**Body-powered 3D printed prosthetic hand, right, adult**

**Who and why**
- Prosthetic clinics order it from our catalogue for people who have lost a hand below the elbow.
- The wearer closes it by pulling a harness cable with the shoulder. Nothing has to be charged, and it must be light enough to wear all day.

**What it must do**
- Close when the cable is pulled, and open by itself when the cable is let go.
- Fit itself to odd shapes: where one finger is stopped, the others go on closing.
- Pinch with 17 N between fingertips and thumb at a cable pull of 100 N.
- Hold a full half-litre bottle, 0.5 kg.
- Survive a single 50 N push on the tip of any open finger.

**Limits**
- At most 210 mm from wrist to fingertip and 105 mm wide, thumb included.
- At most 250 g with its wrist fastening.
- The harness gives 100 N and 53 mm of travel. Both must be enough for a full fist.

**What it must fit**
- Arm holder: a bar with an M12 x 1.5 threaded hole, 18 mm deep. The bar is 26 mm thick for its first 60 mm.
- Harness cable: 1.6 mm steel rope with a 4.8 mm ball terminal, which the wearer hooks in by hand.

**Environment and service**
- Daily indoor use at 5 to 40 °C, with crumbs, sweat and a lukewarm rinse.
- Clinics replace worn soft parts themselves, with hand tools and glue.

**Business**
- 100 a year, built to order.
- A cheap product: cost matters more than looks.
- We are a small 3D printing workshop. We have no moulds, and our printers run one hard plastic at a time and can't print elastic ones.

**Design reasoning**

## What 100 N and 53 mm have to do

The wearer gives one pull, and four fingers with two joints each must use it. Shared equally, 100 N gives 25 N a finger. Three cases size the hand:

- **Pinch:** 25 N on each finger's tendon.
- **Fist:** every joint goes from 0 to 90° within 53 mm of cable.
- **A knock on an open finger:** 50 N on the middle fingertip, 92 mm from its knuckle, is 50 × 92 = 4,600 N mm.

The size follows an adult hand. The middle knuckle is 95 mm from the wrist face, and its two phalanges are 46 mm each, so the hand is 187 mm long. The fingers stand 21.5 mm apart.

## Choices that settle the layout

| Question | Chosen | Rejected, and why |
|---|---|---|
| Thumb | Rigid, one piece with the palm | A moving thumb takes a fifth tendon. Each tendon then has 20 N instead of 25, and the pinch falls by over a fifth. |
| Sharing the pull | Whippletree of three rocking bars | One common bar stops all fingers when one is blocked. Lines over pulleys allow more difference, but can jump off when slack. For a finger held open they are needed all the same, with guards. |
| Place of the linkage | Slides out past the wrist, beside the holder | From its tail to the pegs it is 26 + 18 + 14 = 58 mm long. With 51 mm of stroke that makes 109 mm, and the knuckles are only 85 to 95 mm from the wrist. |
| Finger joints | Round head in a hollow seat, no pin | Pins are eight more parts to fit, and the elastic that opens the fingers can hold the joints together too. A push from the side overturns this, as the end of this text shows. |
| Tendon across the joints | Braided cord | A 1.8 mm nylon rod bent round a 1 mm edge strains by 0.9 / 1.9 = 47%. |

## Levers: pinch against travel

In a pinch the cord's lever is about 20 mm at the knuckle and 11 mm at the middle joint. The thumb pad lies about 78 mm from the knuckles, and I estimate that the elastic takes 50 N mm. Each finger then presses with (25 × 20 − 50) / 78 = 5.8 N, so two give about 11 N after friction.

For 17 N the knuckle lever would have to be (8.5 × 78 + 50) / 25 = 28.5 mm. That adds 8.5 × 1.57 = 13 mm of travel. The fist already takes 45 mm, plus 1.5 mm of slack at the open end, so the total would be about 60 mm, and the harness has 53. I chose the full fist and the weaker pinch, but only two fingers pinch. Their middle joints lie about 40 mm from the thumb pad. If the elastic takes as much there, they need (8.5 × 40 + 50) / 25 = 15.6 mm instead of 11, which adds 4.6 × 1.57 = 7 mm. On two of the four tendons, 13 + 7 mm costs the cable half, 10 mm. That is 3.5 mm too much, so the other two tendons must each save 7 of their 45 mm.

So the index and middle fingers must get deeper hoops at both joints, and the other two shallower hoops with strips weaker by the same sixth; with the strips as drawn, a fist could take 83 × 45 / 38 = 98 N. Friction, and the room between the deeper hoops and the palm's in a fist, must still be worked out.

The index and middle knuckles lean by 1.3° and 3.5° toward each other, so that both fingertips land side by side on the thumb pad.

## A joint without a pin

Each seat carries a stirrup: two webs and a bar that reach round a journal in the head's groove. When the finger is straight, the webs butt on the groove's end at the back, while the bar pulls on a crest under the journal. These faces are about 12 mm apart at the knuckle, so the knock gives 4,600 / 12 = 383 N. At 90° the stirrup's flat sole lies on a wall behind the head.

The proximal phalanx has a waist 10 mm wide and 9 mm deep. On the middle finger, 62 mm from the tip, the stress is 50 × 62 / 98 mm³ = 32 MPa. The neck behind the middle joint's head, where the groove cuts in, is weaker: I estimate 39 MPa there, against about 45 for printed PLA.

## Elastic that holds and opens

Three strips cross each joint, one on the back and one on each side. They keep the head in its seat and straighten the finger. Each is 1.5 × 0.8 mm.

The elastic must not fight the wearer in a fist. At the knuckle the side strips therefore run over horns, and their lever falls from about 7 mm to nothing. At the middle joint they ride on hubs and keep a lever of 3.9 mm.

Printable elastic is commonly 95 Shore A. Since we can't print it anyway, I cut polyurethane sheet of 90, which stretches further for the same force. Each strip end wraps 120° round a bollard before it enters its glued well, which leaves the glue about 2 N of 7.

## From the cable to four tendons

The pull halves twice: 100, 50, 25 N. The worst pivot is the main bar's, where a 3 mm rivet presses on 4.5 mm of PLA with 100 / (4.5 × 3) = 7.4 MPa.

The bars float over ribs on the palm. A stem on the driving link slides in the middle rib and keeps the linkage straight. The cable's ball drops into a keyhole, and a sprung tongue holds it there when the cable is slack.

Each tendon is a stiff nylon rod in the palm and a loop of 2 mm cord beyond it. The loop snaps over one of three hooks, 4.5 mm apart, which sets its length. Hoops guide the cord. On the fingers they are raked 20° toward the tip, the way the cord drags them.

## Pieces for a workshop without moulds

| Pieces | Material | Process and what it asks |
|---|---|---|
| Palm with thumb | PLA | Filament print on its little-finger edge. Closed cells save mass, and their 40° gables need no supports. Six walls strengthen the knuckle heads. |
| 8 phalanges | PLA | Filament print on their sides, so that bending runs along the layers. The proximal ones are solid. |
| Main bar, 2 connecting links, 2 small bars, 4 tendon links | PLA | Filament print, solid |
| Driving link, 4 tendons, 4 anchors | PA12 | Nylon powder print, for parts that slide, snap or spring, and for the small anchors |
| 24 strips, 4 finger pads, 2 thumb pads | Polyurethane rubber | Laser-cut from 0.8 and 1.5 mm sheet. Sheet wraps only one way, so the thumb has two pads. |
| Wrist collar | Aluminium 6061-T6 | Turned and tapped |

Bought: M12 x 1.5 stud and thin nut, M3 set screw, nine 3 × 10 countersunk rivets, ball terminal and cord.

## Assembly and service

1. Clear the supports and file the joint flanks until each joint falls by its own weight. Glue in the thumb pads.
2. Drop the rivets through the whippletree, bond their plain ends with epoxy, hook on the tendons and slide it in from the wrist.
3. Drop the nut into its slot, screw in the stud with thread-locker, draw up the collar by hand and lock it.
4. Stretch each strip by 60% ten times, let it rest for a day, and cut it to length. Glue it in while slack, then draw the phalanx out, bent by 45° or more, and let it onto its head.
5. Thread the cord loops, snap them over their hooks, and glue on the anchors and finger pads.

A tired strip is snipped off and its wells are cleared with a 1.2 mm drill. To take out the linkage, unhook the tendons and remove the collar.

## Check against the brief

| Target | Verdict |
|---|---|
| 210 × 105 mm | Met as drawn: 187 mm long, about 93 mm wide. The wider joints may add 12 mm at most. |
| 250 g | To be tested. I aimed at 156 g with the mount, but with the walls that the joints need I estimate about 218 g. Pins, wider joints and pulleys come on top, and 32 g are left for them. |
| Fist within 53 mm | Met for travel as drawn: every joint at 90° takes 46.5 mm from the open stop. To be checked again for the new hoops, which take 46.5 + 10 − 3.5 = 53 mm and leave nothing for stretch of the cord. That stretch must be worked out and saved on the ring and little fingers' hoops too, and the link's stop, now at 51 mm, must move. In a normal closing, the thumb stops the index and middle fingers before that. |
| Fist within 100 N | To be tested; estimate 67 to 83 N as drawn, depending on the sheet, and about as much with the new hoops and weaker strips |
| 17 N pinch | **Missed:** about 11 N |
| Opens by itself | To be tested; the strips should draw the cable back with about 4 N as drawn, but against the deeper hoops with only 4 × 20 / 28.5 = 2.8 N |
| Others go on closing | **Missed at the extreme.** Two fingers of a pair can differ by about 9 mm of tendon, and the pairs by 20. A finger held fully open soon stops its neighbour. In place of the small bars and the stiff rods, one cord must join each pair of fingers round a guarded pulley, so that the linkage stays within the holder's slim 60 mm. The main bar must swing further, as in a fist the new hoops alone set the pairs 65 − 38 = 27 mm apart; length and friction have to be worked out. |
| 0.5 kg bottle | To be tested |
| 50 N on a fingertip | **Missed sideways**, see below. From the palm side I estimate 42 MPa at the crest's root, against 45: at room temperature to be tested, with little to spare, but **missed at 40 °C**, where PLA has lost more than these 7%. It is a single push, not a repeated load. |
| Holder and cable | To be tested. The thread and the ball fit. Near a fist about 30 mm of the stem is still guided, with 0.3 mm of play. Its sloping flanks turn that into 0.3 / sin 40° = 0.47 mm upward, so the 55 mm outside can rise by 0.47 + 55 × 0.77 / 30 = 1.9 mm. The new hoops draw it up to 6.5 mm farther out, which makes 0.47 + 61.5 × 0.77 / 23.5 = 2.5 mm, and with 0.1 mm of wear 0.62 + 61.5 × 1.02 / 23.5 = 3.3 mm. With the stud 2 mm below the back of the hand, the stem would pass the 26 mm bar by only 0.7 mm and brush it. The linkage lies right under the stem, so it is the stud that sits higher, 1 mm above the back, and leaves 3.7 mm. That is only 0.4 mm more than the 3.3, and the stem's bending under the pull must still be worked out. The collar is 31 mm wide, so that the lug on the stem still meets it. A thicker wrist unit needs a stand-off. |
| 5 to 40 °C, rinse | To be tested. The stem's way is open at both ends, but water may creep through the printed skins. Crumbs in the joints and the linkage, and sweat on glue and strips, belong in the same test. |
| Service at the clinic | To be tested. Snips, a drill and glue should do for strips and pads, but new strips must be stretched and rested for a day first. A cord's loop is spliced on a gauge and bedded in with 100 N, so we must supply it ready-made on its anchor. |
| Cheap, 100 a year | Not costed. There is no tooling, but filing and gluing take time. |

The weakest direction is sideways. I estimate that 11 N across one straight fingertip cracks the knuckle, while the bottle would put 5 N there if one finger took it all. The 50 N push can come from there too, so all eight joints must get pins, wider forks and thicker necks, worked out for PLA at 40 °C, where it is weaker and the neck's 39 MPa leaves nothing to spare either. That adds parts and grams. The first hand should be pushed to failure both ways, at 40 °C.

Next to be drawn, since the model below lacks them:

1. The joints, as the fingers' width follows from them.
2. The hoops, the weaker strips and the linkage.

The hand can't be released before both are done.

design.py (build123d, millimetres) builds the pieces and their assembly, and ends with product, the parts list, where each made piece names the folder of its shop programs. Its other words: bodies: what moves as one, the first standing still; joins: how the copies of a body hold; joints: a tree, each at 0 in the pose drawn; stops: copies that meet at the end of a range; cables: drawn only; order: each copy with the way it comes from, and how far; show: about six seconds of the product at work; stands: false if it is held, hung or bolted down; mounted: what a wall, door or bench holds; slings: cloth or cord fast to two bodies; bends: pressed aside as the other moves; yearly: how many are made in a year; spec: the ratings, loads, sizes and flows of such a product; drives: what moves each axis; tools: tool points with their payload. Part 1 of 2:

FILE: design.py
"""Body-powered prosthetic right hand: one cable, a whippletree, four tendons, eight pinless joints and a rigid thumb.

The pieces are built in the hand's own frame: x from the wrist face to the fingers, y to the thumb side, z out of the back (the back is z = 0).
There is no motor and nothing electric. The wearer's shoulder closes the hand, and elastic strips open it.
"""

import functools
import math
from collections import namedtuple

from build123d import *


# ---- Fingers: knuckle axis (x, y), lengths of the two phalanges, and how far the two joints are bent in a tripod grasp
PITCH = 21.5
# Index and middle finger lean toward each other by a few degrees, and so meet the thumb side by side, 14.5 apart
Finger = namedtuple("Finger", "name x y lean proximal distal mcp pip")
INDEX = Finger("index", 89, 1.5 * PITCH, -1.3, 44, 44, 52, 26)
MIDDLE = Finger("middle", 95, 0.5 * PITCH, 3.5, 46, 46, 56, 34)
RING = Finger("ring", 92, -0.5 * PITCH, 0, 44, 44, 76, 16)
LITTLE = Finger("little", 85, -1.5 * PITCH, 0, 41, 41, 46, 63)
FINGERS = (INDEX, MIDDLE, RING, LITTLE)
FLEXION, HALF_BENT = 90, 45

# ---- Joints: a round head slides in a hollow seat, and a tongue in the seat runs in a groove of the head. Angles are from the finger's line toward the back
# r: the head's radius; width, groove and crest: across the finger; land: where the seat begins on the back; lip: the angle below the finger's line at which it ends
# journal: radius of the groove's floor; jaw and reach: radius and angle of the tongue's lower end; sole: where the tongue's flat underside begins
Joint = namedtuple("Joint", "r width groove crest land lip journal jaw reach sole")
MCP = Joint(8, 12.6, 9.4, 5.4, 5.5, 40, 3.6, 7.8, -110, (2.4, -8.8))
PIP = Joint(5.6, 10, 8, 4, 4.4, 45, 2.6, 5.8, -112, (1.8, -6.6))
SEAT_GAP, SIDE_GAP, JOURNAL_GAP, LIP_SPARE = 0.45, 0.3, 0.15, 4  # clearances; the lip is still 4 degrees off its notch in a fist
HEAD_EDGE = 0.6  # the flanks of groove and tongue that print on supports are dressed with a needle file, until the joint falls by its own weight
# A knuckle's head fills the room between its side strips
# The tongue is a stirrup that reaches half round the journal: two webs, one each side of a crest in the groove, and a bar that joins them on the palm side.
# Straight, the webs butt on the groove's end at the back while the bar pulls on the crest's end. That end lies under the journal and reaches down to the head's rim,
# so that the crest bears along its length, like a buttress. These faces take a push on the open fingertip
CREST_FOOT, CREST_TIP, CREST_DROP = -82, -70, 0.6
# At 90 degrees the tongue's sole lies flat on a wall behind the head, and its jaw under the journal keeps the seat on. At the middle joint a heel carries that wall
HEEL_DEPTH, HEEL_RUN = 4.6, 9
JAW_LEAD_IN = 25  # degrees; behind the axis the jaw falls away, and leads the journal in

# ---- Phalanges. Rows: share of the way along the shaft, width, depth from the back, fullness of the section (2 is an ellipse)
PROXIMAL_BASE, DISTAL_BASE = 9.2, 6.8
# Against a push on the open fingertip, the proximal waist is filled out on the palm side, and its neck flares into the hub under the side strips
PROXIMAL_ROWS = [(0, 17.5, 16, 2.5), (0.15, 13.7, 12.2, 2.5), (0.31, 11.8, 10, 2.5), (0.48, 10.4, 9.2, 3.2), (0.65, 10, 9, 3.4), (0.82, 12, 9.6, 3.8), (1, 12.8, 10.4, 3.8)]
DISTAL_ROWS = [(0, 15, 11.7, 2.5), (0.25, 12.5, 9.2, 2.5), (0.5, 11.1, 7.8, 2.5), (0.75, 11.3, 7.2, 2.5), (1, 12.2, 7, 2.5)]
TIP_LENGTH, TIP_FLAT = 18, 6.8
TIP_ROWS = [(0, 13.4, 0, 11.8), (5, 13.2, 0, 11.6), (10, 12.6, 0, 11.2), (13.5, 11.2, 0.2, 10.4), (16.2, 8.6, 0.6, 8.8), (18, 4.6, 1.6, 6)]  # along, width, depth of the top, of the bottom
# Hoops: their length along the finger is root at the top, which lies at x, and crown at the apex, where they are wall thick
# The cord turns round a crown's edge toward the wrist, and that edge sets its lever: 20 at the knuckle and 11 at the middle joint in a pinch
# On the fingers they are raked toward the tip, the way the limp cord drags them
Hoop = namedtuple("Hoop", "x root crown half_width top apex wall rake")
HOOP_RAKE = 20
PALM_HOOP = Hoop(-28, 5, 5, 9.6, -1, -18.5, 2, 0)  # from the knuckle axis
PROXIMAL_HOOP = Hoop(13.5, 9, 4, 7.6, 4, -15, 2.8, HOOP_RAKE)
DISTAL_HOOP = Hoop(7.5, 8.5, 4, 7.2, 2.2, -11, 2.6, HOOP_RAKE)
HOOP_LEG, HOOP_EDGE, HOOP_RAMP = 2, 1, 1.8

# ---- Pads: patches of elastic sheet, wrapped over a round seat and glued on instead of being printed in
Pad = namedtuple("Pad", "r length wrap front rear")  # inside radius, length along the seat's axis, degrees round it, radii of the two corners at each end
FINGER_PAD, THUMB_PAD, PULP_PAD = Pad(5.2, 14.5, 152, (4, 4), (1, 1)), Pad(13.5, 13.5, 80, (6, 6), (3, 4)), Pad(9, 13, 120, (7, 4), (3, 4))
PAD_T, PAD_AXIS = 1.5, 1  # a finger pad's axis lies this far above the flat of the tip
SLEEVE_L, SLEEVE_MOUTH = 11, 0.4  # a finger pad's seat is a closed sleeve, through which the tendon passes
GLUE_LINE = 0.04

# ---- Elastic strips, 1.2 square mm. Points are (x, z) from the joint's axis
# Each end is hooked round a bollard and glued into a blind well, instead of being printed in. The bollard's friction leaves the glue 2 N of 7
STRIP_W, STRIP_T, STRIP_SINK = 1.5, 0.8, 0.6
HOOK_R, HOOK_WRAP, HOOK_LEG, BED_PLAY, WELL_PLAY = 1.2, 120, 3.5, 0.15, 0.35
# The leg in a well is straight: a tired strip is snipped off, and its wells are cleared by hand with a 1.2 drill
# Each blank is stretched by 60% ten times and rested for a day, which takes out its set. Only then is it cut to its free length,
# which is shorter than its bed by this stretch of the straight finger. In a fist a back strip is stretched by 40% at most, and a side strip by 26%
STRETCH = {(MCP, "back"): 0.12, (MCP, "side"): 0.06, (PIP, "back"): 0.11, (PIP, "side"): 0.09}
MCP_STRIP_START, MCP_STRIP_LEAVES, MCP_STRIP_Y = -33.5, -16.5, 7.5
PIP_STRIP_START, PIP_STRIP_Y, PIP_STRIP_Z = 15.6, 5.9, 1.6  # start: from the knuckle axis
BACK_STRIP_END = {MCP: 9.8, PIP: 8.8}
SIDE_STRIP_END = {MCP: (10.6, 4.6), PIP: (8.4, 2.6)}
# No side strip passes its joint's axis. At the knuckle it runs over a horn of the phalanx, and its lever falls from 7 to nothing
HORN, HORN_R, HORN_FOOT, HORN_GAP = (4.4, 5.5), 1, 2, 0.4
# At the middle joint it rides on a hub of the head, and keeps its lever: that joint stiffens as it bends, waits half bent, and lets the knuckle close
HUB_R, HUB_W, LEDGE_L = 3.5, 13.6, 12
GUSSET = [(-3.5, 8), (-3.5, 4.2), (-1, 0.8), (2, 0.8), (3.5, 8)]  # under the wells in the palm's skin, from the bollard and the knuckle axis

# ---- Tendons: springy nylon in the palm, half round, with a keyhole eye and a wide end
# The cord is threaded through the anchor, spliced on a two-pin gauge and bedded in with 100 N, off the hand: the loops are then 91, 92, 84.5 and 79.5 long inside, index first.
# Its free bight passes the sleeve, the hoops and the tendon's nose
CORD_D, CORD_BORE, CORD_PITCH = 2, 2.2, 3.4
ROUND_W, ROUND_T, ROUND_CROWN = 4.6, 1.8, 0.9
EYE_D, EYE_T, EYE_TAPER = 7.6, 2.4, 11
EYE_SHIFT, EYE_THROAT, EYE_SLIT = 2.7, 3.1, 8  # the peg's head passes the wide end of the keyhole, and its neck snaps through the throat at about 20 N
TENDON_Z, TENDON_END = -23, -15  # the stiff length ends this far from the knuckle axis
WIDE_ROWS = [(-23, 4.2, 1.4, 0), (-20, 6.6, 3, 0.65), (-16, 8.8, 4.2, 1.1), (-5, 8.8, 4.2, 1.1), (0, 8, 4, 1.1)]  # along, width, thickness, lift toward the bone
WIDE_LIFT, WIDE_T = WIDE_ROWS[-2][3], WIDE_ROWS[-2][2]
NOSE_LEAD_IN = 0.4  # a fist draws the nose behind the palm's hoop, and this chamfer leads it back in
# The bight snaps under the lip of one of three hooks, in a pocket that faces the bone. The middle hook is the nominal length, and the next one takes up or lets out 4.5.
# With the eye off its peg, three turns of the tendon twist the loop 2 shorter
HOOKS, HOOK_PITCH, HOOK_L, HOOK_W, HOOK_LIP, NOSE_L, FIRST_HOOK = 3, 4.5, 2.4, 2, 0.5, 2.5, -6.2
ANCHOR_L, ANCHOR_R, ANCHOR_WEB, ANCHOR_SINK, CORD_Z = 6.2, 5, 3, 0.6, -1.4  # the anchor is a button on a step before the sleeve. z: from the flat of the tip

# ---- Palm
PALM_T = 2 * MCP.r
HALF_PALM = 42
HEEL = [(52, -HALF_PALM), (35, -HALF_PALM), (22, -39.5), (8, -32.5), (0, -27), (0, 27), (11, 38), (24, HALF_PALM), (52, HALF_PALM)]
BACK_EDGE = 2
HEEL_FACETS = [[(52, 40, 0), (0, 21, 0), (11, 38, -5.5)], [(52, -40, 0), (11, -38, -3), (0, -21, 0)]]
SHOULDER = -20  # where a metacarpal begins to narrow, from the knuckle axis
SHOULDER_ROWS = [(SHOULDER, 19, 0), (-18, 18.2, 0.4), (-16, 16, 0.9), (-14, 13.6, 1.3), (-12, MCP.width, 1.6)]  # x, width, crown
RIM_W, RIM_Z = 3, -18
RIB_W, RIB_Z, RIB_RAMP = 9.5, -21, 5
EDGE_RIB_START, EDGE_RIB_RAMP = 27, 12
RIDGE_FOOT, RIDGE_TOP, RIDGE_EDGE = 13.4, 12.2, 2
RIDGE_NOSE_W, RIDGE_NOSE_L = 10, 8  # the ridge narrows at the wrist to the stem's width, and leads the small bars back into their channels
WRIST_Z = 1  # the stud's axis lies above the back, and so the stem's tail stays clear of the holder's bar
SLOT_START, SLOT_END = 22.5, 52
WRIST_BOSSES = [(0, 12, 40, 20, 10), (12, 13, 34, 18, 8), (13, SLOT_START, 44, 24, 9)]  # from, to, width at the foot, at the top, height
# The thumb and its web: the height of each section, and ten points round it
THUMB_ROWS = [
    (-1, [(71, 38), (67, 41.5), (44, 42), (25, 41), (17, 38), (15, 36), (17, 33), (26, 29), (46, 28), (66, 30)]),
    (-10, [(75, 40), (70, 44), (46, 44.5), (24, 43.5), (16, 42), (14, 38), (16, 33), (24, 27), (46, 24), (66, 28)]),
    (-18, [(73, 39), (67, 45), (46, 47), (26, 46), (19, 45), (17, 40), (17, 32), (24, 22), (46, 17), (66, 26)]),
    (-26, [(69, 37), (65, 45), (47, 49), (31, 48), (24, 47), (22, 41), (20, 31), (26, 16), (46, 12), (63, 22)]),
    (-35, [(67, 35), (63, 46), (50, 50), (37, 49), (31, 47), (28, 41), (24, 30), (28, 13), (45, 9), (62, 20)]),
    (-44, [(66, 33), (63, 46), (53, 51), (43, 50), (38, 47), (36, 42), (33, 33), (37, 23), (50, 20), (62, 25)]),
    (-53, [(68, 33), (66, 43), (58, 48), (51, 48), (46, 46), (43, 42), (42, 37), (45, 30), (54, 26), (63, 27)]),
    (-62, [(73, 31), (71, 38), (64, 42), (58, 43), (53, 42), (50, 39), (49, 35), (52, 29), (60, 26), (68, 26)]),
    (-71, [(80.5, 25.5), (78, 33), (72, 38), (66, 39), (61, 38), (58, 36), (56, 32), (59, 26), (66, 20.5), (75.5, 20)]),
    (-80, [(87, 22.5), (85, 30.5), (80, 34.5), (74, 36), (70, 35), (66, 33), (64, 28), (66, 21), (73, 15.5), (83, 15)]),
    (-89, [(87, 22), (86, 28.5), (82.5, 31.5), (79.5, 32), (76.5, 30.5), (74, 28), (72, 23), (74, 17.5), (79, 14), (84.5, 15.5)]),
    (-95, [(86, 21.5), (85.5, 25), (83.5, 27), (81.5, 27), (79.5, 26), (78, 24.5), (77.5, 21.5), (79, 18), (82, 16.5), (85, 18)]),
    (-97, [(84.5, 21.5), (84, 22.8), (83, 23.7), (82.2, 23.7), (81.4, 23.3), (80.8, 22.7), (80.5, 21.5), (81, 20.3), (82.3, 19.7), (83.8, 20.2)]),
]
THUMB_BAND, BAND_END, BAND_FADE = 4, -66, 22  # from this point of each section to the next, a flat band between two creases runs from the heel up the thumb, and fades out
TUNNEL_Y, TUNNEL_Z, TUNNEL_R = 39, -31.8, 6  # the index tendon and its bar pass under the web
# Palm and thumb are mostly air, as a print with sparse infill is. The cells have gabled roofs toward the thumb side, and print without supports
WALL, GROOVED_WALL, BED_RIDGE, GABLE, BULKHEAD_X = 1, 1.6, 2.4, 40, 37
CELL_PLAN = [(WALL, -26.5), (8.5, -31.5), (22, -38.5), (35, -41), (64, -41), (66, -40), (73.5, -32), (64, -24), (64, -20.5), (70, -20.5), (73, -18.5), (80.5, -11), (71, -3), (71, 1),
             (73, 1), (76, 3), (82, 8.5), (68, 20.5), (68, 24.5), (70, 24.5), (78, 32), (67.5, 42.5), (17, 42.5), (WALL, 26.5)]
CELLS = [  # x from and to, y of the floor and of the ridge, and the skin on back and palm
    (0, SLOT_START, -41, -10.5, WALL), (SLOT_START, BULKHEAD_X, -41, -10.5, WALL), (BULKHEAD_X, SLOT_END, -41, -10.5, GROOVED_WALL),
    (0, SLOT_START, 12, 37, WALL), (SLOT_START, BULKHEAD_X, 12, 41.5, WALL), (BULKHEAD_X, SLOT_END, 10.5, 42.5, WALL), (SLOT_END, MIDDLE.x, -41, 42.5, GROOVED_WALL)]
RIB_CELL_START, RIB_CELL_END = 6, 59  # between these, the cells reach down into the two round ribs
THUMB_CELL = [  # the height of each section, its ridge, and six points round its floor
    (-33.2, [(44, 48), (25, 30.5), (26, 17.5), (32, 11.5), (44, 10.5), (56, 16.5), (64.5, 29.5)]),
    (-36, [(46, 48.5), (27, 31), (28.5, 18.5), (34.5, 12.5), (45.5, 12), (57, 18), (64.5, 31.5)]),
    (-40, [(48, 49), (31, 33.5), (32.5, 23), (38, 18), (48, 17), (59, 22), (64.5, 34)]),
    (-44, [(50, 49.5), (35.5, 36), (36.5, 28), (42, 23), (51, 22), (61.5, 26.5), (64.5, 36)]),
    (-48, [(52, 48.5), (39.5, 37), (41, 30.5), (46.5, 26.5), (55, 25.5), (62.5, 28.5), (65, 36.5)]),
    (-53, [(55, 46.5), (44, 36.5), (46.5, 31), (52, 28.5), (59, 28), (65, 30.5), (66.5, 36)]),
    (-62, [(60, 41.5), (51, 33.5), (54, 29.5), (60, 28), (66, 27.5), (70, 29.5), (70.5, 32)]),
    (-68, [(64.5, 38.5), (56, 30.5), (59, 27), (65, 24.5), (70, 24.5), (73, 27), (74, 30)]),
    (-74, [(69, 36), (61, 28.5), (63, 24.5), (68, 21), (74, 20.5), (78, 24), (76.5, 28.5)]),
    (-80, [(74.5, 33.5), (66.5, 26), (68.5, 21.5), (73.5, 18), (79, 17.5), (83, 21), (82.5, 25.5)]),
    (-87, [(78.5, 30.5), (72.5, 24.5), (74, 20), (77.5, 17), (81.5, 17.5), (83.5, 21), (83.5, 25.5)]),
]
# Sheet wraps only one way, so the thumb's facing is cut in two, and bends at the seam
# The thumb pad lies along the pads of index and middle finger in a pinch, midway between them. The pulp pad lies along the thumb, for a bottle or a handle
THUMB_SEAT = Plane(origin=(74, 23, -77.8), x_dir=(-0.14, 0, -1), z_dir=(1, 0, -0.14))  # on the pad's axis, at its rear edge
PULP_SEAT = Plane(origin=(71.4, 26.6, -73.6), x_dir=(0.57, -0.24, -0.79), z_dir=(0.78, -0.15, 0.61))
SEAT_DEPTH = 4  # of the boss under each of them

# ---- Wrist: an M12 x 1.5 stud for the bar of a forearm holder. The linkage runs back along that bar, which is 26 thick for its first 60 mm;
# on a round wrist unit the hand needs a stand-off of that size. The holder is no part of the hand
# The stud is thread-locked in the captive nut. The collar is drawn up by hand, not by a spanner, and its set screw locks it
THREAD_D, THREAD_PITCH, NUT_FLATS, NUT_H = 12, 1.5, 18, 6
STUD_OUT, STUD_PLAY = 15.5, 0.2
COLLAR_D, COLLAR_L, COLLAR_EDGE, COLLAR_MOUTH = 31, 6, 0.3, 0.2  # wider than the bar, to reach down to the stem's lug
SET_SCREW_D, SET_SCREW_L, SET_SCREW_ANGLE = 3, 6, 27

# ---- Whippletree. Its bars float over the ribs; PULLED is the x of the main bar's pivots in this grasp
PULLED = -10.5
STROKE, TO_OPEN = 51, 25  # of the cable, from stop to stop, and from this grasp to the open stop. The fingers take 45, and leave 1.5 at the open end and 4.5 past a fist
PLAY, TINE, BAR_T = 0.3, 2.45, 4.5
SWING = 30  # every bar swings nearly so far each way: 9 between the two tendons of a pair, and 20 between the pairs
LINK_T = BAR_T + 2 * (PLAY + TINE)
TREE_Z = RIB_Z - PLAY - LINK_T / 2
PIN_D, PIN_L, PIN_HEAD, PIN_CONE, PIN_SEAT, PIN_HOLE = 3, 10, 5.2, 75, 3.2, 3.5
MAIN_BAR_L, MAIN_BAR_W, BAR_EYE_D, BAR_EYE_SHIFT = 60, 14, 6.4, 2
LINK_W, LINK_SPAN, LINK_POST, LINK_NOSE = 7.2, 18, 6, 11
SMALL_BAR_L, SMALL_BAR_REAR, SMALL_BAR_FRONT, SMALL_BAR_WAIST, SMALL_BAR_CORNER, SMALL_BAR_LEAD_IN = 29, -4.6, 3.8, 9, 2, 1.5
SMALL_BAR_Z = TREE_Z + (LINK_T - BAR_T) / 2
TENDON_LINK_W, TENDON_LINK_EYE, TENDON_LINK_NECK, TENDON_LINK_SPAN, TENDON_LINK_SOLE = 7, 6.2, 4, 14, 3
PEG_D, PEG_HEAD, PEG_H, PEG_PLAY = 3.4, 4.6, 5.6, 0.1
PEG_X = PULLED + LINK_SPAN + TENDON_LINK_SPAN
DRIVE_OUTLINE = [(10, 0), (10, 4.5), (-10, 4.5), (-23, 7), (-23, 6), (-26, 6), (-26, 0)]
DRIVE_THROAT, THROAT_SLOPE, KEYHOLE_X, KEYHOLE_D, BALL_X = -9.5, 40, -16.2, 5.6, -21
STEM_W, STEM_T, STEM_Z, STEM_L, STEM_ROOT = 10, 4, -17.7, 62, -23.5  # the driving link's stem slides in the middle ridge
# A neck joins the stem to the fork's nose, so that only 28 of it is free to bend. It runs in a notch of the ridge, whose end is the open stop
ROOT_W, ROOT_END, NECK_W, NECK_END = 8, -14.5, 5, 8
# The fingers' own stops end a hard pull, in line with the cable. A lug on the stem meets the collar 4.5 later, and keeps the link in when the tendons are off
LUG_H, LUG_L = 2.8, 5
# A sprung tongue under the keyhole keeps the ball in its seat when the cable is slack, and lets it pass at about 4 N
DETENT_X, DETENT_NUB, DETENT_W, DETENT_T, DETENT_ROOT, DETENT_GAP, DETENT_BITE = -18.4, 2, 4, 2, -8.4, 0.6, 0.4
BALL_D, SHANK_D, SHANK_L, FERRULE_D, CABLE_D = 4.8, 2, 14.5, 5, 1.6  # 3/16 inch ball terminal on 1/16 inch prosthetic cable
EDGE = 0.4
SIDES = (1, -1)

HAND = Plane(origin=(0, 0, HALF_PALM), x_dir=(-1, 0, 0), z_dir=(0, 1, 0)).location


# ---------------------------------------------------------------- places and outlines

def polar(r, angle):
    return r * math.cos(math.radians(angle)), r * math.sin(math.radians(angle))


def bent(point, angle):
    """A point (x, z) of a phalanx, seen from the piece before it, when their joint is bent by angle."""
    return tuple(Vector(point).rotate(Axis.Z, -angle))[:2]


def metacarpal_at(f):
    return Pos(f.x, f.y, -MCP.r)


def leaning(angle):
    """Turns a knuckle about the line of its back."""
    return Pos(0, 0, MCP.r) * Rot(angle, 0, 0) * Pos(0, 0, -MCP.r)


def knuckle_at(f):
    return metacarpal_at(f) * leaning(f.lean)


def proximal_at(f, mcp=None):
    return knuckle_at(f) * Rot(0, f.mcp if mcp is None else mcp, 0)


def middle_joint_at(f, mcp=None):
    return proximal_at(f, mcp) * Pos(f.proximal, 0, MCP.r - PIP.r)


def distal_at(f, mcp=None, pip=None):
    return middle_joint_at(f, mcp) * Rot(0, f.pip if pip is None else pip, 0)


def tip_at(f):
    return distal_at(f) * Pos(f.distal - TIP_LENGTH, 0, PIP.r - TIP_FLAT)


def pad_at(f):
    return tip_at(f) * Pos(0, 0, PAD_AXIS) * Rot(180, 0, 0)


def point(place, x=0, y=0, z=0):
    return (place * Pos(x, y, z)).position


def ring_face(points):
    """A smooth closed outline through an even number of points."""
    p, half = [Vector(q) for q in points] * 2, len(points) // 2
    way = lambda k: (8 * (p[k + 1] - p[k - 1]) - (p[k + 2] - p[k - 2])) / 12
    return Face(Wire([Edge.make_spline(p[k:k + half + 1], [way(k), way(k + half)], parameters=list(range(half + 1)), scale=False) for k in (0, half)]))


def oval(x, width, top, bottom, fullness):
    """A section across a finger, between an ellipse and a square."""
    swell = lambda v: math.copysign(abs(v) ** (2 / fullness), v)
    turns = [polar(1, 15 + 30 * k) for k in range(12)]
    return ring_face([(x, width / 2 * swell(c), (top + bottom) / 2 + (top - bottom) / 2 * swell(s)) for c, s in turns])


def arch(width, height, crown):
    """A section with a flat foot on y = 0, upright sides and a crowned top."""
    a, b, c, d = (-width / 2, 0), (width / 2, 0), (width / 2, height - crown), (-width / 2, height - crown)
    return Face(Wire([Edge.make_line(a, b), Edge.make_line(b, c), Edge.make_three_point_arc(c, (0, height), d), Edge.make_line(d, a)]))


def hoop_span(h, z):
    """Where a hoop begins and ends along the finger, at the height z."""
    middle = h.x + (h.top - z) * math.tan(math.radians(h.rake))
    length = h.root + (h.crown - h.root) * (h.top - z) / (h.top - h.apex)
    return middle - length / 2, middle + length / 2


def hoop_solid(h):
    """A tendon guide: an oval ring whose upper part is lost in the bone. On a finger its inner edges are round; in the palm it has a ramp at each end for the tendon's wide end."""
    middle, half_height = (h.top + h.apex) / 2, (h.top - h.apex) / 2
    with BuildPart() as hoop:
        with BuildSketch(Plane.XZ):
            low, high = ([(x, z) for x in hoop_span(h, z)] for z in (h.apex - 1, h.top + 1))
            Polygon(*low, *high[::-1], align=None)
        extrude(amount=2 * h.half_width, both=True)
        with BuildSketch(Plane.YZ.offset(h.x)):
            with Locations((0, middle)):
                Ellipse(h.half_width, half_height)
                Ellipse(h.half_width - HOOP_LEG, half_height - h.wall, mode=Mode.SUBTRACT)
        extrude(amount=2 * h.root, both=True, mode=Mode.INTERSECT)
        if h is PALM_HOOP:
            for end in SIDES:
                for x, wall in ((h.root / 2 - HOOP_RAMP, h.wall + 0.1), (h.root / 2, h.wall / 2)):
                    with BuildSketch(Plane.YZ.offset(h.x + end * x)):
                        with Locations((0, middle)):
                            Ellipse(h.half_width - wall, half_height - wall)
                loft(mode=Mode.SUBTRACT)
        else:
            fillet([edge for face in hoop.faces().filter_by(GeomType.PLANE) for edge in face.inner_wires().edges()], HOOP_EDGE)
    return hoop.part


def tongue_width(j):
    return j.groove - 2 * SIDE_GAP


def crest_outline(j, gap=0):
    """The crest from the side: a disc that carries the back strip, drawn down to a buttress under the journal. With gap, the slot in which it runs."""
    r = j.r - STRIP_SINK - GLUE_LINE
    foot, tip = Vector(polar(j.journal, CREST_FOOT)), Vector(polar(r + CREST_DROP, CREST_TIP))
    far = tip + (tip - foot)
    with BuildSketch(mode=Mode.PRIVATE) as outline:
        if gap:
            Circle(r + CREST_DROP + gap)
        else:
            SlotCenterPoint((0, -CREST_DROP / 2), (0, 0), 2 * r)
        Polygon((-j.journal / 2, 0), foot - (tip - foot) / 4, far, (2 * r, far.Y), (2 * r, 2 * r), (-j.journal / 2, 2 * r), align=None, mode=Mode.INTERSECT)
    return outline.sketch


def seat_cutter(j):
    """What a phalanx leaves free for the head before it: the seat each side of the tongue."""
    far = 3 * j.r
    with BuildPart() as cutter:
        with BuildSketch(Plane.XZ):
            Circle(j.r + SEAT_GAP)
            Polygon((j.land, far), (-far, far), (-far, -far), polar(far, -j.lip), (0, 0), (j.land, 0), align=None)
        extrude(amount=far, both=True)
        Box(3 * far, tongue_width(j), 3 * far, mode=Mode.SUBTRACT)
    return cutter.part


def jaw_outline(j, base):
    """The tongue's lower jaw, with its flat sole as far as the phalanx's base."""
    return [(0, 0), polar(j.jaw, j.reach), j.sole, (base, j.sole[1]), (base, 0)]


def tongue_cutter(j):
    """What makes the tongue a stirrup: all behind its jaw, the bore for the journal with its flared mouth, a flat on the jaw's tip, and the slot for the crest."""
    bore = j.journal + JOURNAL_GAP
    with BuildPart() as cutter:
        with BuildSketch(Plane.XZ):
            Polygon(*jaw_outline(j, j.r)[:3], (j.sole[0], -2 * j.r), (-j.r, -2 * j.r), (-j.r, 0), align=None)
            Circle(bore)
            with Locations((0, -bore)):
                Polygon((0, 0), (0, bore), polar(j.r, 180 + JAW_LEAD_IN), align=None)
            with Locations(polar(j.jaw, j.reach)):
                Rectangle(2 * EDGE, j.r)
        extrude(amount=j.groove / 2, both=True)
        with BuildSketch(Plane.XZ):
            add(crest_outline(j, SEAT_GAP))
            Rectangle(2 * j.land, 2 * j.r, align=(Align.CENTER, Align.MIN))
        extrude(amount=j.crest / 2 + SIDE_GAP, both=True)
    return cutter.part


def notch_outline(j):
    """The notch behind a head: it clears the lip, and ends in the wall on which the sole lies in a fist."""
    wall, lip = j.sole[1], -j.lip - FLEXION - LIP_SPARE
    return [(0, 0), polar(wall / math.cos(math.radians(lip)), lip), (wall, -2 * j.r), (0, -2 * j.r)]


def groove_cutter(j):
    """The groove round a head, from the butt on its back to the wall behind it, with the journal and the crest left standing."""
    far, clear = 2 * j.r, FLEXION + LIP_SPARE
    with BuildPart() as cutter:
        with BuildSketch(Plane.XZ):
            Polygon((0, 0), bent(polar(j.jaw + SIDE_GAP, j.reach), clear), bent(j.sole, clear), bent(j.sole, FLEXION), (j.sole[1], -far), (far, -far), (far, far), (0, far), align=None)
            Circle(j.journal, mode=Mode.SUBTRACT)
        extrude(amount=j.groove / 2, both=True)
        with BuildSketch(Plane.XZ):
            add(crest_outline(j))
        extrude(amount=j.crest / 2, both=True, mode=Mode.SUBTRACT)
    return cutter.part


def strip_start(f, j):
    """Where a joint's strips are hooked on the side of the wrist, from its axis."""
    return MCP_STRIP_START if j is MCP else PIP_STRIP_START - f.proximal


def strip_path(f, j, kind, angle):
    """The bends of a strip's centre line about its joint's axis, like a belt's: centre, radius, and the heading before and after."""
    level = j.r - STRIP_SINK + STRIP_T / 2
    start, bollard = strip_start(f, j), level - HOOK_R
    if kind == "back":
        near, far = [((start, bollard), HOOK_R), ((0, 0), level)], [((BACK_STRIP_END[j], bollard), HOOK_R)]
    elif j is MCP:
        near, far = [((start, bollard), HOOK_R), ((MCP_STRIP_LEAVES, bollard), HOOK_R)], [(HORN, HORN_R + STRIP_T / 2), (SIDE_STRIP_END[j], HOOK_R)]
    else:
        near, far = [((start, PIP_STRIP_Z), HOOK_R), ((0, 0), HUB_R + STRIP_T / 2 + GLUE_LINE)], [(SIDE_STRIP_END[j], HOOK_R)]
    rounds = [(Vector(c), r) for c, r in near] + [(Vector(bent(c, angle)), r) for c, r in far]
    headings = [math.degrees(math.atan2((d - c).Y, (d - c).X) + math.asin((s - r) / (d - c).length)) for (c, r), (d, s) in zip(rounds, rounds[1:])]
    headings = [headings[0] + HOOK_WRAP, *headings, headings[-1] - HOOK_WRAP]
    return [(c, r, before, after) for (c, r), before, after in zip(rounds, headings, headings[1:]) if before - after > 0.1]


def strip_points(path, offset=0, leg=HOOK_LEG):
    """Along a strip, offset outward: its first end, the start, middle and end of each bend, and its last end."""
    points = [c + Vector(polar(r + offset, heading + 90)) for c, r, before, after in path for heading in (before, (before + after) / 2, after)]
    return [points[0] - Vector(polar(leg, path[0][2])), *points, points[-1] + Vector(polar(leg, path[-1][3]))]


def strip_length(path):
    points = strip_points(path)
    return sum((b - a).length for a, b in zip(points[::3], points[1::3])) + sum(r * math.radians(before - after) for _, r, before, after in path)


def free_length(f, j, kind):
    """What a strip is cut to. The two legs in the wells don't stretch."""
    return round((strip_length(strip_path(f, j, kind, 0)) - 2 * HOOK_LEG) / (1 + STRETCH[j, kind]) + 2 * HOOK_LEG, 1)


def strip_outline(path, under=0, over=0):
    """A strip from the side, or, with room under and over it, its bed."""
    inner, outer = (strip_points(path, offset, HOOK_LEG + over) for offset in (-STRIP_T / 2 - under, STRIP_T / 2 + over))
    with BuildSketch(mode=Mode.PRIVATE) as outline:
        with BuildLine():
            for points in (inner, outer):
                for a, b in zip(points[::3], points[1::3]):
                    Line(a, b)
                for arc in zip(points[1::3], points[2::3], points[3::3]):
                    ThreePointArc(*arc)
            Line(inner[0], outer[0])
            Line(inner[-1], outer[-1])
        make_face()
    return outline.sketch


def bed_chamfer(j, y, start, end):
    """The wall that roofs a bed on the printer slopes away at 45 degrees, and needs no support"""
    wall, floor = y + STRIP_W / 2 + BED_PLAY, j.r - STRIP_SINK + BED_PLAY
    with BuildPart() as cutter:
        with BuildSketch(Plane.YZ.offset(start)):
            Polygon((y, floor), (wall, floor), (wall + STRIP_W, floor + STRIP_W), (y, floor + STRIP_W), align=None)
        extrude(amount=end - start)
    return cutter.part


def strip_beds(f, j, flank=0):
    """The beds and wells of a joint's three strips, with the finger straight. With flank, the side ones are open that far outward."""
    y, half = MCP_STRIP_Y if j is MCP else PIP_STRIP_Y, STRIP_W / 2 + BED_PLAY
    with BuildPart() as beds:
        with BuildSketch(Plane.XZ):
            add(strip_outline(strip_path(f, j, "back", 0), GLUE_LINE, WELL_PLAY))
        extrude(amount=half, both=True, dir=(0, 1, 0))
        add(bed_chamfer(j, 0, strip_start(f, j) - HOOK_R, BACK_STRIP_END[j] + HOOK_R))
        for side in SIDES:
            with BuildSketch(Plane.XZ.offset(side * (half - y))):
                add(strip_outline(strip_path(f, j, "side", 0), GLUE_LINE, WELL_PLAY))
            extrude(amount=2 * half + flank, dir=(0, side, 0))
    return beds.part


def patch(p, inner, outer, play=0):
    """A pad's outline, wrapped about x with its middle toward +z, between two radii."""
    half = p.wrap / 2 + math.degrees(play / p.r)
    with BuildPart() as shell:
        with BuildSketch(Plane.YZ.offset(-play)):
            Circle(outer)
            Circle(inner, mode=Mode.SUBTRACT)
            Polygon((0, 0), polar(2 * outer, 90 - half), (0, 2 * outer), polar(2 * outer, 90 + half), align=None, mode=Mode.INTERSECT)
        extrude(amount=p.length + 2 * play)
        for end, radii in ((1, p.front), (-1, p.rear)):
            for side, radius in zip(SIDES, radii):
                corner, r = Vector(p.length / 2 + end * (p.length / 2 + play), 0), radius + play
                with BuildSketch(Plane.XY.rotated((-side * half, 0, 0))):
                    with Locations(corner):
                        Rectangle(2 * r, 2 * r)
                    with Locations(corner - Vector(end * r, side * r)):
                        Circle(r, mode=Mode.SUBTRACT)
                extrude(amount=2 * outer, mode=Mode.SUBTRACT)
    return shell.part


# ---------------------------------------------------------------- palm and thumb

def barrel(x, width, crown):
    """A section across a metacarpal: flat flanks, crowned above and below."""
    y, z = width / 2, MCP.r - crown
    top = Edge.make_three_point_arc((x, y, z), (x, 0, MCP.r), (x, -y, z)) if crown else Edge.make_line((x, y, z), (x, -y, z))
    flank = Edge.make_line((x, -y, z), (x, -y, -z))
    return Face(Wire([top, flank, top.rotate(Axis.X, 180), flank.rotate(Axis.X, 180)]))


@functools.cache
def metacarpal(lean):
    """One metacarpal from its shoulder to its head, about the knuckle axis. The shoulder lies square to the palm, and twists into the head's lean."""
    r = MCP.r
    sections = [leaning(lean * (k / (len(SHOULDER_ROWS) - 1) - 1)) * barrel(*row) for k, row in enumerate(SHOULDER_ROWS)]
    neck, width, crown = SHOULDER_ROWS[-1]
    (wall, depth), edge = notch_outline(MCP)[1], crown - r
    with BuildPart() as bone:
        # The head is crowned on the back, and keeps its full width toward the palm
        with BuildSketch(Plane.XZ):
            Polygon((0, 0), (wall * edge / depth, edge), (wall, edge), (wall, 2 * r), (0, 2 * r), align=None)
            Circle(r)
        extrude(amount=width, both=True)
        extrude(Plane.YZ.offset(neck) * Pos(0, -2 * r) * arch(width, 3 * r, crown), amount=3 * r, dir=(1, 0, 0), mode=Mode.INTERSECT)
        extrude(barrel(neck, width, crown), amount=wall - neck, dir=(1, 0, 0))
        add(groove_cutter(MCP), mode=Mode.SUBTRACT)
        loft(sections)
    return bone.part


def thumb_section(points):
    """A smooth outline, but for the band: there it is flat, with a crease at each edge, as far as the band has not faded."""
    p = (points[THUMB_BAND:] + points[:THUMB_BAND]) * 2
    count, crease = len(points), min(max((p[0].Z - BAND_END) / BAND_FADE, 0), 1)
    way = lambda k: (8 * (p[k + 1] - p[k - 1]) - (p[k + 2] - p[k - 2])) / 12
    edge = lambda k, chord: way(k) * (1 - crease) + chord * crease
    runs = [(0, 1, edge(0, p[1] - p[0]), edge(1, p[1] - p[0])), (1, 6, edge(1, p[2] - p[1]), way(6)), (6, count, way(6), edge(0, p[0] - p[-1]))]
    return Wire([Edge.make_spline(p[a:b + 1], ends, parameters=list(range(b - a + 1)), scale=False) for a, b, *ends in runs])


@functools.cache
def thumb_skin():
    """Lofted through the rows, and through one more section between each two."""
    rows = [[Vector(x, y, z) for x, y in points] for z, points in THUMB_ROWS]
    rows = [[2 * a - b for a, b in zip(rows[0], rows[1])], *rows, [2 * a - b + Vector(0, 0, 2) for a, b in zip(rows[-1], rows[-2])]]
    sections = [rows[1]]
    for near in zip(rows, rows[1:], rows[2:], rows[3:]):
        sections += [[(9 * (b + c) - a - d) / 16 for a, b, c, d in zip(*near)], near[2]]
    return Solid.make_loft([thumb_section(points) for points in sections])


def heel_facets(wall=0):
    """The two planes that take the corners off the back of the heel."""
    for corners in HEEL_FACETS:
        a, b, c = map(Vector, corners)
        yield Plane(a, z_dir=(c - a).cross(b - a)).offset(-wall)


def cells():
    """The air in the palm and in the thumb."""
    with BuildPart() as air:
        for start, end, floor, ridge, skin in CELLS:
            top, bottom = -skin, skin - PALM_T
            rise = (top - bottom) / 2 * math.tan(math.radians(GABLE))
            with BuildSketch(Plane.YZ.offset(start + WALL)):
                Polygon((floor, bottom), (ridge - rise, bottom), (ridge, (top + bottom) / 2), (ridge - rise, top), (floor + BACK_EDGE, top), (floor, top - BACK_EDGE), align=None)
            extrude(amount=end - start - WALL)
        with BuildSketch():
            Polygon(*CELL_PLAN, align=None)
        extrude(amount=-PALM_T, mode=Mode.INTERSECT)
        for facet in heel_facets(WALL):
            split(bisect_by=facet, keep=Keep.BOTTOM)
        # A gusset takes the three wells of each knuckle. It grows out of the skin at 45 degrees
        for f in FINGERS:
            half, ramp = MCP_STRIP_Y + 2, MCP.r - min(z for _, z in GUSSET)
            for y, lift in ((f.y - half - ramp, ramp), (f.y - half, 0), (f.y + half, 0)):
                with BuildSketch(Plane.XZ.offset(-y)):
                    with Locations((f.x + MCP_STRIP_START, lift - MCP.r)):
                        Polygon(*GUSSET, align=None)
            loft(ruled=True, mode=Mode.SUBTRACT)
        # The middle knuckle's lean sinks one bed deep into the skin, and a low ridge backs it
        with Locations((MIDDLE.x + MCP_STRIP_START / 2, MIDDLE.y - MCP_STRIP_Y, -GROOVED_WALL)):
            Box(-MCP_STRIP_START, BED_RIDGE, BED_RIDGE, rotation=(45, 0, 0), mode=Mode.SUBTRACT)
        # The two round ribs are hollow
        with BuildSketch(Plane.YZ.offset(RIB_CELL_START)):
            depth = -RIB_Z - WALL - PALM_T + 2 * GROOVED_WALL
            with Locations(*[(side * PITCH, RIB_Z + WALL) for side in SIDES]):
                Polygon((0, 0), *[(side * depth * math.tan(math.radians(GABLE)), depth) for side in SIDES], align=None)
        extrude(amount=RIB_CELL_END - RIB_CELL_START)
        # A wall closes the end of the lug's way
        with BuildSketch(Plane.YZ.offset(SLOT_END)):
            add(stem_section(PLAY + WALL, LUG_H))
        extrude(amount=STROKE + LUG_L + 1 + WALL - SLOT_END, mode=Mode.SUBTRACT)
        for z, points in THUMB_CELL:
            with BuildSketch(Plane.XY.offset(z)):
                Polygon(*points, align=None)
        loft(ruled=True)
    return air.part


def rib(k):
    """The k-th rib from the thumb side. It runs to the nearer of the shoulders beside it, and ends in a ramp."""
    y, beside = (len(FINGERS) / 2 - k) * PITCH, [f.x for f in FINGERS[max(k - 1, 0):k + 1]]
    start, end = EDGE_RIB_START if len(beside) == 1 else 0, min(beside) + SHOULDER - EDGE
    with BuildPart() as ridge:
        with BuildSketch(Plane((start, y, -PALM_T), x_dir=(0, -1, 0), z_dir=(1, 0, 0))) as section:
            if y:
                Ellipse(RIB_W / 2, -RIB_Z - PALM_T)
                split(bisect_by=Plane.ZX)
            else:
                Polygon((-RIDGE_FOOT / 2, 0), (RIDGE_FOOT / 2, 0), (RIDGE_TOP / 2, -RIB_Z - PALM_T), (-RIDGE_TOP / 2, -RIB_Z - PALM_T), align=None)
                fillet(section.vertices().group_by(Axis.Y)[-1], RIDGE_EDGE)
        extrude(amount=end - start)
        with BuildSketch(Plane.XZ.offset(-y)):
            if y:
                Polygon((end - RIB_RAMP, RIB_Z - 0.5), (end, RIB_Z - 0.5), (end, -PALM_T - 1), align=None)
            else:
                Polygon((end - RIDGE_EDGE, RIB_Z - 0.5), (end, RIB_Z - 0.5), (end, STEM_Z - 1), align=None)
            if start:
                Polygon((start, RIB_Z - 0.5), (start + EDGE_RIB_RAMP, RIB_Z - 0.5), (start, RIM_Z + 0.5), align=None)
        extrude(amount=RIDGE_FOOT, both=True, mode=Mode.SUBTRACT)
        if not y:
            with BuildSketch(Plane.XY.offset(RIM_Z)):
                Polygon((0, RIDGE_NOSE_W / 2), (RIDGE_NOSE_L, RIDGE_FOOT / 2), (0, RIDGE_FOOT / 2), align=None)
                mirror(about=Plane.XZ)
            extrude(amount=RIB_Z - RIM_Z, dir=(0, 0, 1), mode=Mode.SUBTRACT)
    return ridge.part


def stem_section(play=0, lug=0):
    """The stem, or with play its way. Both sides are gabled like the cells, and a lug carries their slopes on toward the back."""
    slope, half = math.tan(math.radians(GABLE)), STEM_T / 2 + play
    ridge = STEM_W / 2 + play * math.hypot(1, slope)
    side = [(ridge - half * slope, STEM_Z - half), (ridge, STEM_Z), (ridge - (half + lug) * slope, STEM_Z + half + lug)]
    with BuildSketch(mode=Mode.PRIVATE) as section:
        Polygon(*side, *[(-y, z) for y, z in side[::-1]], align=None)
    return section.sketch

def thumb():
    """The thumb with its web, the tunnel under it, and the seats of its pads."""
    with BuildPart() as bone:
        add(thumb_skin())
        with BuildSketch(Plane.YZ) as tunnel:
            Polygon((-10, 1 - PALM_T), (-10, TUNNEL_Z), (TUNNEL_Y, TUNNEL_Z), (TUNNEL_Y, 1 - PALM_T), align=None)
            fillet(tunnel.vertices().group_by(Axis.Y)[0].sort_by(Axis.X)[-1], TUNNEL_R)
        extrude(amount=100, both=True, mode=Mode.SUBTRACT)
        seats = ((THUMB_SEAT, THUMB_PAD), (PULP_SEAT, PULP_PAD))
        for seat, p in seats:
            extrude(seat.location * patch(p, p.r, p.r + PAD_T).faces().sort_by(SortBy.AREA)[-2], amount=SEAT_DEPTH, dir=-seat.z_dir)
        for seat, p in seats:
            add(seat.location * patch(p, p.r - GLUE_LINE, p.r + 5, BED_PLAY), mode=Mode.SUBTRACT)
    return bone.part


def make_palm():
    front = HEEL[0][0]
    with BuildPart() as palm:
        # Heel, with a low rim, and the four metacarpals side by side
        with BuildSketch() as heel:
            Polygon(*HEEL[::-1], align=None)
            for f in FINGERS:
                with Locations((front, f.y)):
                    Rectangle(f.x + SHOULDER - front, PITCH, align=(Align.MIN, Align.CENTER))
            Rectangle(200, 2 * HALF_PALM, mode=Mode.INTERSECT)
        extrude(amount=-PALM_T)
        with BuildSketch(Plane.XY.offset(-PALM_T)):
            Polygon(*HEEL[::-1], align=None)
            with Locations((RIM_W, 0)):
                Polygon(*[(x, y - math.copysign(RIM_W, y)) for x, y in HEEL[::-1]], align=None, mode=Mode.SUBTRACT)
        extrude(amount=RIM_Z + PALM_T)
        for f in FINGERS:
            add(knuckle_at(f) * metacarpal(f.lean))
        # Five ribs make a channel for each tendon; the whippletree glides on the inner three
        for k in range(len(FINGERS) + 1):
            add(rib(k))
        # One ramp along the wrist's edge leads the whippletree onto the rim and all three
        with BuildSketch(Plane.XZ):
            Polygon((0, RIB_Z - 0.5), (RIB_RAMP, RIB_Z - 0.5), (0, RIM_Z + 1), align=None)
        extrude(amount=HALF_PALM, both=True, mode=Mode.SUBTRACT)
        # The outer two ribs end at the palm's edge
        with BuildSketch(Plane.XY.offset(RIB_Z - 1)):
            Rectangle(200, 200)
            Polygon(*HEEL[::-1], align=None, mode=Mode.SUBTRACT)
            with Locations((front, 0)):
                Rectangle(100, 2 * HALF_PALM, align=(Align.MIN, Align.CENTER), mode=Mode.SUBTRACT)
        extrude(amount=-RIB_Z, mode=Mode.SUBTRACT)
        for f in FINGERS:
            add(metacarpal_at(f) * hoop_solid(PALM_HOOP))
        add(thumb())
        # Facets along both edges of the back, and on the heel
        with BuildSketch(Plane.YZ):
            for side in (1, -1):
                Polygon(*[(side * (HALF_PALM - BACK_EDGE - 1), 1), (side * (HALF_PALM + 1), -BACK_EDGE - 1), (side * (HALF_PALM + 1), 1)][::side], align=None)
        extrude(amount=MIDDLE.x, mode=Mode.SUBTRACT)
        for facet in heel_facets():
            split(bisect_by=facet, keep=Keep.BOTTOM)
        # Wrist bosses, the bore for the stud, and the slot that keeps the nut from turning
        for start, end, foot, top, height in WRIST_BOSSES:
            with BuildSketch(Plane.YZ.offset(start)):
                Polygon((-foot / 2, 0), (foot / 2, 0), (top / 2, height), (-top / 2, height), align=None)
            extrude(amount=end - start)
        with BuildSketch(Plane.YZ.offset(SLOT_START)):
            with Locations((0, WRIST_Z)):
                Circle((NUT_FLATS + PLAY) / 2)
                Rectangle(NUT_FLATS + PLAY, PALM_T, align=(Align.CENTER, Align.MIN))
        extrude(amount=SLOT_END - SLOT_START, mode=Mode.SUBTRACT)
        with BuildSketch(Plane.YZ.offset(SLOT_START)):
            with Locations((0, WRIST_Z)):
                RegularPolygon((NUT_FLATS + PLAY) / 2, 6, major_radius=False, rotation=30)
                Rectangle(2, WRIST_Z - STEM_Z, align=(Align.CENTER, Align.MAX))
        extrude(amount=NUT_H + 2 * PLAY, mode=Mode.SUBTRACT)
        with Locations(Plane((0, 0, WRIST_Z), z_dir=(-1, 0, 0))):
            CounterSinkHole(THREAD_D / 2 + STUD_PLAY, THREAD_D / 2 + 1, SLOT_START + 1, counter_sink_angle=90)
        # The stem's way has a lead-in, and is open at both ends, so that dirt washes out. Under its gable, and that of the lug's way, it prints without supports
        for x, play in ((0, 2 * PLAY), (1, PLAY), (PULLED + TO_OPEN + STEM_L + 1, PLAY)):
            with BuildSketch(Plane.YZ.offset(x)):
                add(stem_section(play))
        loft(ruled=True, mode=Mode.SUBTRACT)
        with BuildSketch(Plane.YZ):
            add(stem_section(PLAY, LUG_H))
        extrude(amount=STROKE + LUG_L + 1, mode=Mode.SUBTRACT)
        with Locations((0, 0, STEM_Z)):
            Box(PULLED + TO_OPEN + NECK_END, NECK_W + 2 * PLAY, STEM_T, align=(Align.MIN, Align.CENTER, Align.MAX), mode=Mode.SUBTRACT)
        # Beds of the twelve knuckle strips; the side beds fall away where their strips leave the back
        for f in FINGERS:
            add(knuckle_at(f) * strip_beds(f, MCP), mode=Mode.SUBTRACT)
            floor, leaves = MCP.r - STRIP_SINK - GLUE_LINE, MCP_STRIP_LEAVES
            with BuildSketch(*[Plane(knuckle_at(f) * Plane.XZ.offset(side * MCP_STRIP_Y).location) for side in SIDES]):
                Polygon((leaves, floor), (leaves + 7, floor - 4), (leaves + 7, MCP.r + 1), (leaves, MCP.r + 1), align=None)
            extrude(amount=STRIP_W / 2 + BED_PLAY, both=True, mode=Mode.SUBTRACT)
            add([knuckle_at(f) * bed_chamfer(MCP, side * MCP_STRIP_Y, MCP_STRIP_START - HOOK_R, leaves) for side in SIDES], mode=Mode.SUBTRACT)
        add(cells(), mode=Mode.SUBTRACT)
    return palm.part


def make_thumb_pad():
    return patch(THUMB_PAD, THUMB_PAD.r, THUMB_PAD.r + PAD_T)


def make_pulp_pad():
    return patch(PULP_PAD, PULP_PAD.r, PULP_PAD.r + PAD_T)


# ---------------------------------------------------------------- fingers

def proximal_phalanx(f):
    """Seat, waist and head, about the knuckle axis."""
    end, head = f.proximal - 2, Pos(f.proximal, 0, MCP.r - PIP.r)
    sections = [oval(PROXIMAL_BASE + t * (end - PROXIMAL_BASE), w, MCP.r - 0.5 * (t == 1), MCP.r - d, n) for t, w, d, n in PROXIMAL_ROWS]
    with BuildPart(mode=Mode.PRIVATE) as roller:
        Cylinder(PIP.r, PIP.width, rotation=(90, 0, 0))
        fillet(roller.edges().filter_by(GeomType.CIRCLE), HEAD_EDGE)
    with BuildPart(mode=Mode.PRIVATE) as hub:
        Cylinder(HUB_R, HUB_W, rotation=(90, 0, 0))
        fillet(hub.edges().filter_by(GeomType.CIRCLE), EDGE)
    with BuildPart() as bone:
        loft(sections)
        extrude(sections[0], amount=PROXIMAL_BASE, dir=(-1, 0, 0))
        with BuildSketch(Plane.XZ):
            Polygon(*jaw_outline(MCP, PROXIMAL_BASE), align=None)
        extrude(amount=tongue_width(MCP) / 2, both=True)
        add(seat_cutter(MCP), mode=Mode.SUBTRACT)
        add(tongue_cutter(MCP), mode=Mode.SUBTRACT)
        # A horn on each side of the knuckle's head carries the side strip to its bollard
        for side in SIDES:
            with BuildSketch(Plane.XZ.offset(-side * (MCP.width / 2 + HORN_GAP))):
                with Locations(HORN):
                    Circle(HORN_R - GLUE_LINE)
                with Locations(SIDE_STRIP_END[MCP], (PROXIMAL_BASE, HORN_FOOT)):
                    Circle(HOOK_R - STRIP_T / 2 - GLUE_LINE)
                make_hull()
            extrude(amount=MCP_STRIP_Y + STRIP_W / 2 - MCP.width / 2 - HORN_GAP, dir=(0, side, 0))
        # The notch for the next phalanx's lip, and the heel behind it
        with BuildSketch(Plane(head * Plane.XZ.location)):
            Polygon(*notch_outline(PIP), align=None)
        extrude(amount=PIP.width, both=True, mode=Mode.SUBTRACT)
        with BuildSketch(Plane(head * Plane.XZ.location)):
            with Locations((PIP.sole[1], 0)):
                Polygon((0, 0), (-HEEL_RUN, 0), (-EDGE, -HEEL_DEPTH), (0, -HEEL_DEPTH), align=None)
        extrude(amount=tongue_width(PIP) / 2, both=True)
        add([head * roller.part, head * hub.part])
        add(head * groove_cutter(PIP), mode=Mode.SUBTRACT)
        add(hoop_solid(PROXIMAL_HOOP))
        add(strip_beds(f, MCP, flank=2), mode=Mode.SUBTRACT)
        add(head * strip_beds(f, PIP, flank=2), mode=Mode.SUBTRACT)
        # Along the neck the side strips lie on open ledges
        with Locations(*[head * Pos(0, side * PIP_STRIP_Y, HUB_R + STRIP_T / 2) for side in SIDES]):
            Box(LEDGE_L, STRIP_W + 2 * BED_PLAY, PIP.r, align=(Align.MAX, Align.CENTER, Align.MIN), mode=Mode.SUBTRACT)
    return bone.part


def distal_phalanx(f):
    """Middle and end phalanx in one, about the middle joint's axis."""
    tip, flat = f.distal - TIP_LENGTH, PIP.r - TIP_FLAT
    sections = [oval(DISTAL_BASE + t * (tip - DISTAL_BASE), w, PIP.r - 0.15 * (t == 1), PIP.r - d, n) for t, w, d, n in DISTAL_ROWS]
    with BuildPart() as bone:
        loft([oval(tip + x, w, PIP.r - top, PIP.r - bottom, 3.2) for x, w, top, bottom in TIP_ROWS])
        split(bisect_by=Plane.XY.offset(flat), keep=Keep.TOP)
        loft(sections)
        extrude(sections[0], amount=DISTAL_BASE, dir=(-1, 0, 0))
        with BuildSketch(Plane.XZ):
            Polygon(*jaw_outline(PIP, DISTAL_BASE), align=None)
        extrude(amount=tongue_width(PIP) / 2, both=True)
        add(hoop_solid(DISTAL_HOOP))
        add(seat_cutter(PIP), mode=Mode.SUBTRACT)
        add(tongue_cutter(PIP), mode=Mode.SUBTRACT)
        # The sleeve takes the tendon's pull on its front face, and its lift under its roof. Its bore has a bell mouth
        with BuildSketch(Plane.YZ.offset(tip)):
            with Locations((0, flat + PAD_AXIS)):
                Circle(FINGER_PAD.r - GLUE_LINE)
        extrude(amount=SLEEVE_L)
        with Locations((tip + SLEEVE_L, 0, flat + ANCHOR_SINK)):
            Box(TIP_LENGTH, TIP_LENGTH, TIP_FLAT, align=(Align.MIN, Align.CENTER, Align.MAX), mode=Mode.SUBTRACT)
        for x, flare in ((0, SLEEVE_MOUTH), (4 * SLEEVE_MOUTH, 0), (SLEEVE_L, 0)):
            with BuildSketch(Plane.YZ.offset(tip + x)):
                with Locations((0, flat + CORD_Z - flare / 2)):
                    SlotCenterToCenter(CORD_PITCH - flare, CORD_BORE + flare)
        loft(ruled=True, mode=Mode.SUBTRACT)
        add(strip_beds(f, PIP, flank=2), mode=Mode.SUBTRACT)
    return bone.part


def make_proximal_phalanx():
    return proximal_phalanx(INDEX)


def make_long_proximal_phalanx():
    return proximal_phalanx(MIDDLE)


def make_short_proximal_phalanx():
    return proximal_phalanx(LITTLE)


def make_distal_phalanx():
    return distal_phalanx(INDEX)


def make_long_distal_phalanx():
    return distal_phalanx(MIDDLE)


def make_short_distal_phalanx():
    return distal_phalanx(LITTLE)


def make_finger_pad():
    return patch(FINGER_PAD, FINGER_PAD.r, FINGER_PAD.r + PAD_T)


# ---------------------------------------------------------------- elastic strips

def strip(f, j, kind):
    with BuildPart() as band:
        with BuildSketch(Plane.XZ):
            add(strip_outline(strip_path(f, j, kind, f.mcp if j is MCP else f.pip)))
        extrude(amount=STRIP_W / 2, both=True)
    return band.part


def make_index_mcp_back_strip():
    return strip(INDEX, MCP, "back")


def make_index_mcp_side_strip():
    return strip(INDEX, MCP, "side")


def make_index_pip_back_strip():
    return strip(INDEX, PIP, "back")


def make_index_pip_side_strip():
    return strip(INDEX, PIP, "side")


def make_middle_mcp_back_strip():
    return strip(MIDDLE, MCP, "back")


def make_middle_mcp_side_strip():
    return strip(MIDDLE, MCP, "side")


def make_middle_pip_back_strip():
    return strip(MIDDLE, PIP, "back")


def make_middle_pip_side_strip():
    return strip(MIDDLE, PIP, "side")


def make_ring_mcp_back_strip():
    return strip(RING, MCP, "back")


def make_ring_mcp_side_strip():
    return strip(RING, MCP, "side")


def make_ring_pip_back_strip():
    return strip(RING, PIP, "back")


def make_ring_pip_side_strip():
    return strip(RING, PIP, "side")


def make_little_mcp_back_strip():
    return strip(LITTLE, MCP, "back")


def make_little_mcp_side_strip():
    return strip(LITTLE, MCP, "side")


def make_little_pip_back_strip():
    return strip(LITTLE, PIP, "back")


def make_little_pip_side_strip():
    return strip(LITTLE, PIP, "side")


# ---------------------------------------------------------------- tendons

def anchor_at(f):
    return tip_at(f) * Pos(SLEEVE_L, 0, 0)


def hook_x(k):
    """The face of the k-th hook on which the bight pulls, from the tendon's nose."""
    return FIRST_HOOK - k * HOOK_PITCH


def tendon(f):
    """The eye, the stiff length that slides in the palm's hoop, and the wide end for the cord, about the peg."""
    end, neck, floor = f.x + TENDON_END - PEG_X, PEG_D / 2 + PEG_PLAY, WIDE_LIFT - CORD_D / 2
    with BuildPart() as rod:
        with BuildSketch():
            with Locations((0, 0), (EYE_SHIFT, 0)):
                Circle(EYE_D / 2)
            with Locations((EYE_TAPER, 0)):
                Rectangle(1, ROUND_W, align=(Align.MAX, Align.CENTER))
            make_hull()
            # The keyhole runs out in a slit, so that its sides can spring
            Circle(neck, mode=Mode.SUBTRACT)
            Rectangle(EYE_SHIFT, EYE_THROAT, align=(Align.MIN, Align.CENTER), mode=Mode.SUBTRACT)
            with Locations((EYE_SHIFT, 0)):
                Circle(PEG_HEAD / 2 + PEG_PLAY, mode=Mode.SUBTRACT)
            SlotCenterPoint(((EYE_SHIFT + EYE_SLIT) / 2, 0), (EYE_SLIT, 0), 2 * PLAY, mode=Mode.SUBTRACT)
        extrude(amount=EYE_T / 2, both=True)
        extrude(Plane((EYE_TAPER, 0, ROUND_T / 2), x_dir=(0, -1, 0), z_dir=(1, 0, 0)) * arch(ROUND_W, ROUND_T, ROUND_CROWN), amount=end - EYE_TAPER + WIDE_ROWS[2][0], dir=(1, 0, 0))
        loft([oval(end + x, w, lift + t / 2, lift - t / 2, 3) for x, w, t, lift in WIDE_ROWS])
        chamfer(rod.faces().sort_by(Axis.X)[-1].edges(), NOSE_LEAD_IN)
        # The pocket with its row of hooks, and the slot through the nose
        with Locations((end - NOSE_L, 0, floor)):
            Box(CORD_BORE - hook_x(HOOKS - 1) - NOSE_L, HOOK_W + 2 * CORD_BORE, EYE_D, align=(Align.MAX, Align.CENTER, Align.MIN), mode=Mode.SUBTRACT)
        with BuildSketch(Plane.XZ):
            with Locations(*[(end + hook_x(k), floor) for k in range(HOOKS)]):
                top = (WIDE_T + CORD_D) / 2
                Polygon((0, 0), (HOOK_L, 0), (HOOK_L, top), (-HOOK_LIP, top), (-HOOK_LIP, CORD_D + PLAY), (0, CORD_D - PLAY), align=None)
        extrude(amount=HOOK_W / 2, both=True)
        with BuildSketch(Plane.YZ.offset(end)):
            with Locations((0, floor + CORD_BORE / 2 + GLUE_LINE)):
                SlotCenterToCenter(CORD_PITCH, CORD_BORE)
        extrude(amount=-NOSE_L, mode=Mode.SUBTRACT)
    return rod.part


def make_index_tendon():
    return tendon(INDEX)


def make_middle_tendon():
    return tendon(MIDDLE)


def make_ring_tendon():
    return tendon(RING)


def make_little_tendon():
    return tendon(LITTLE)
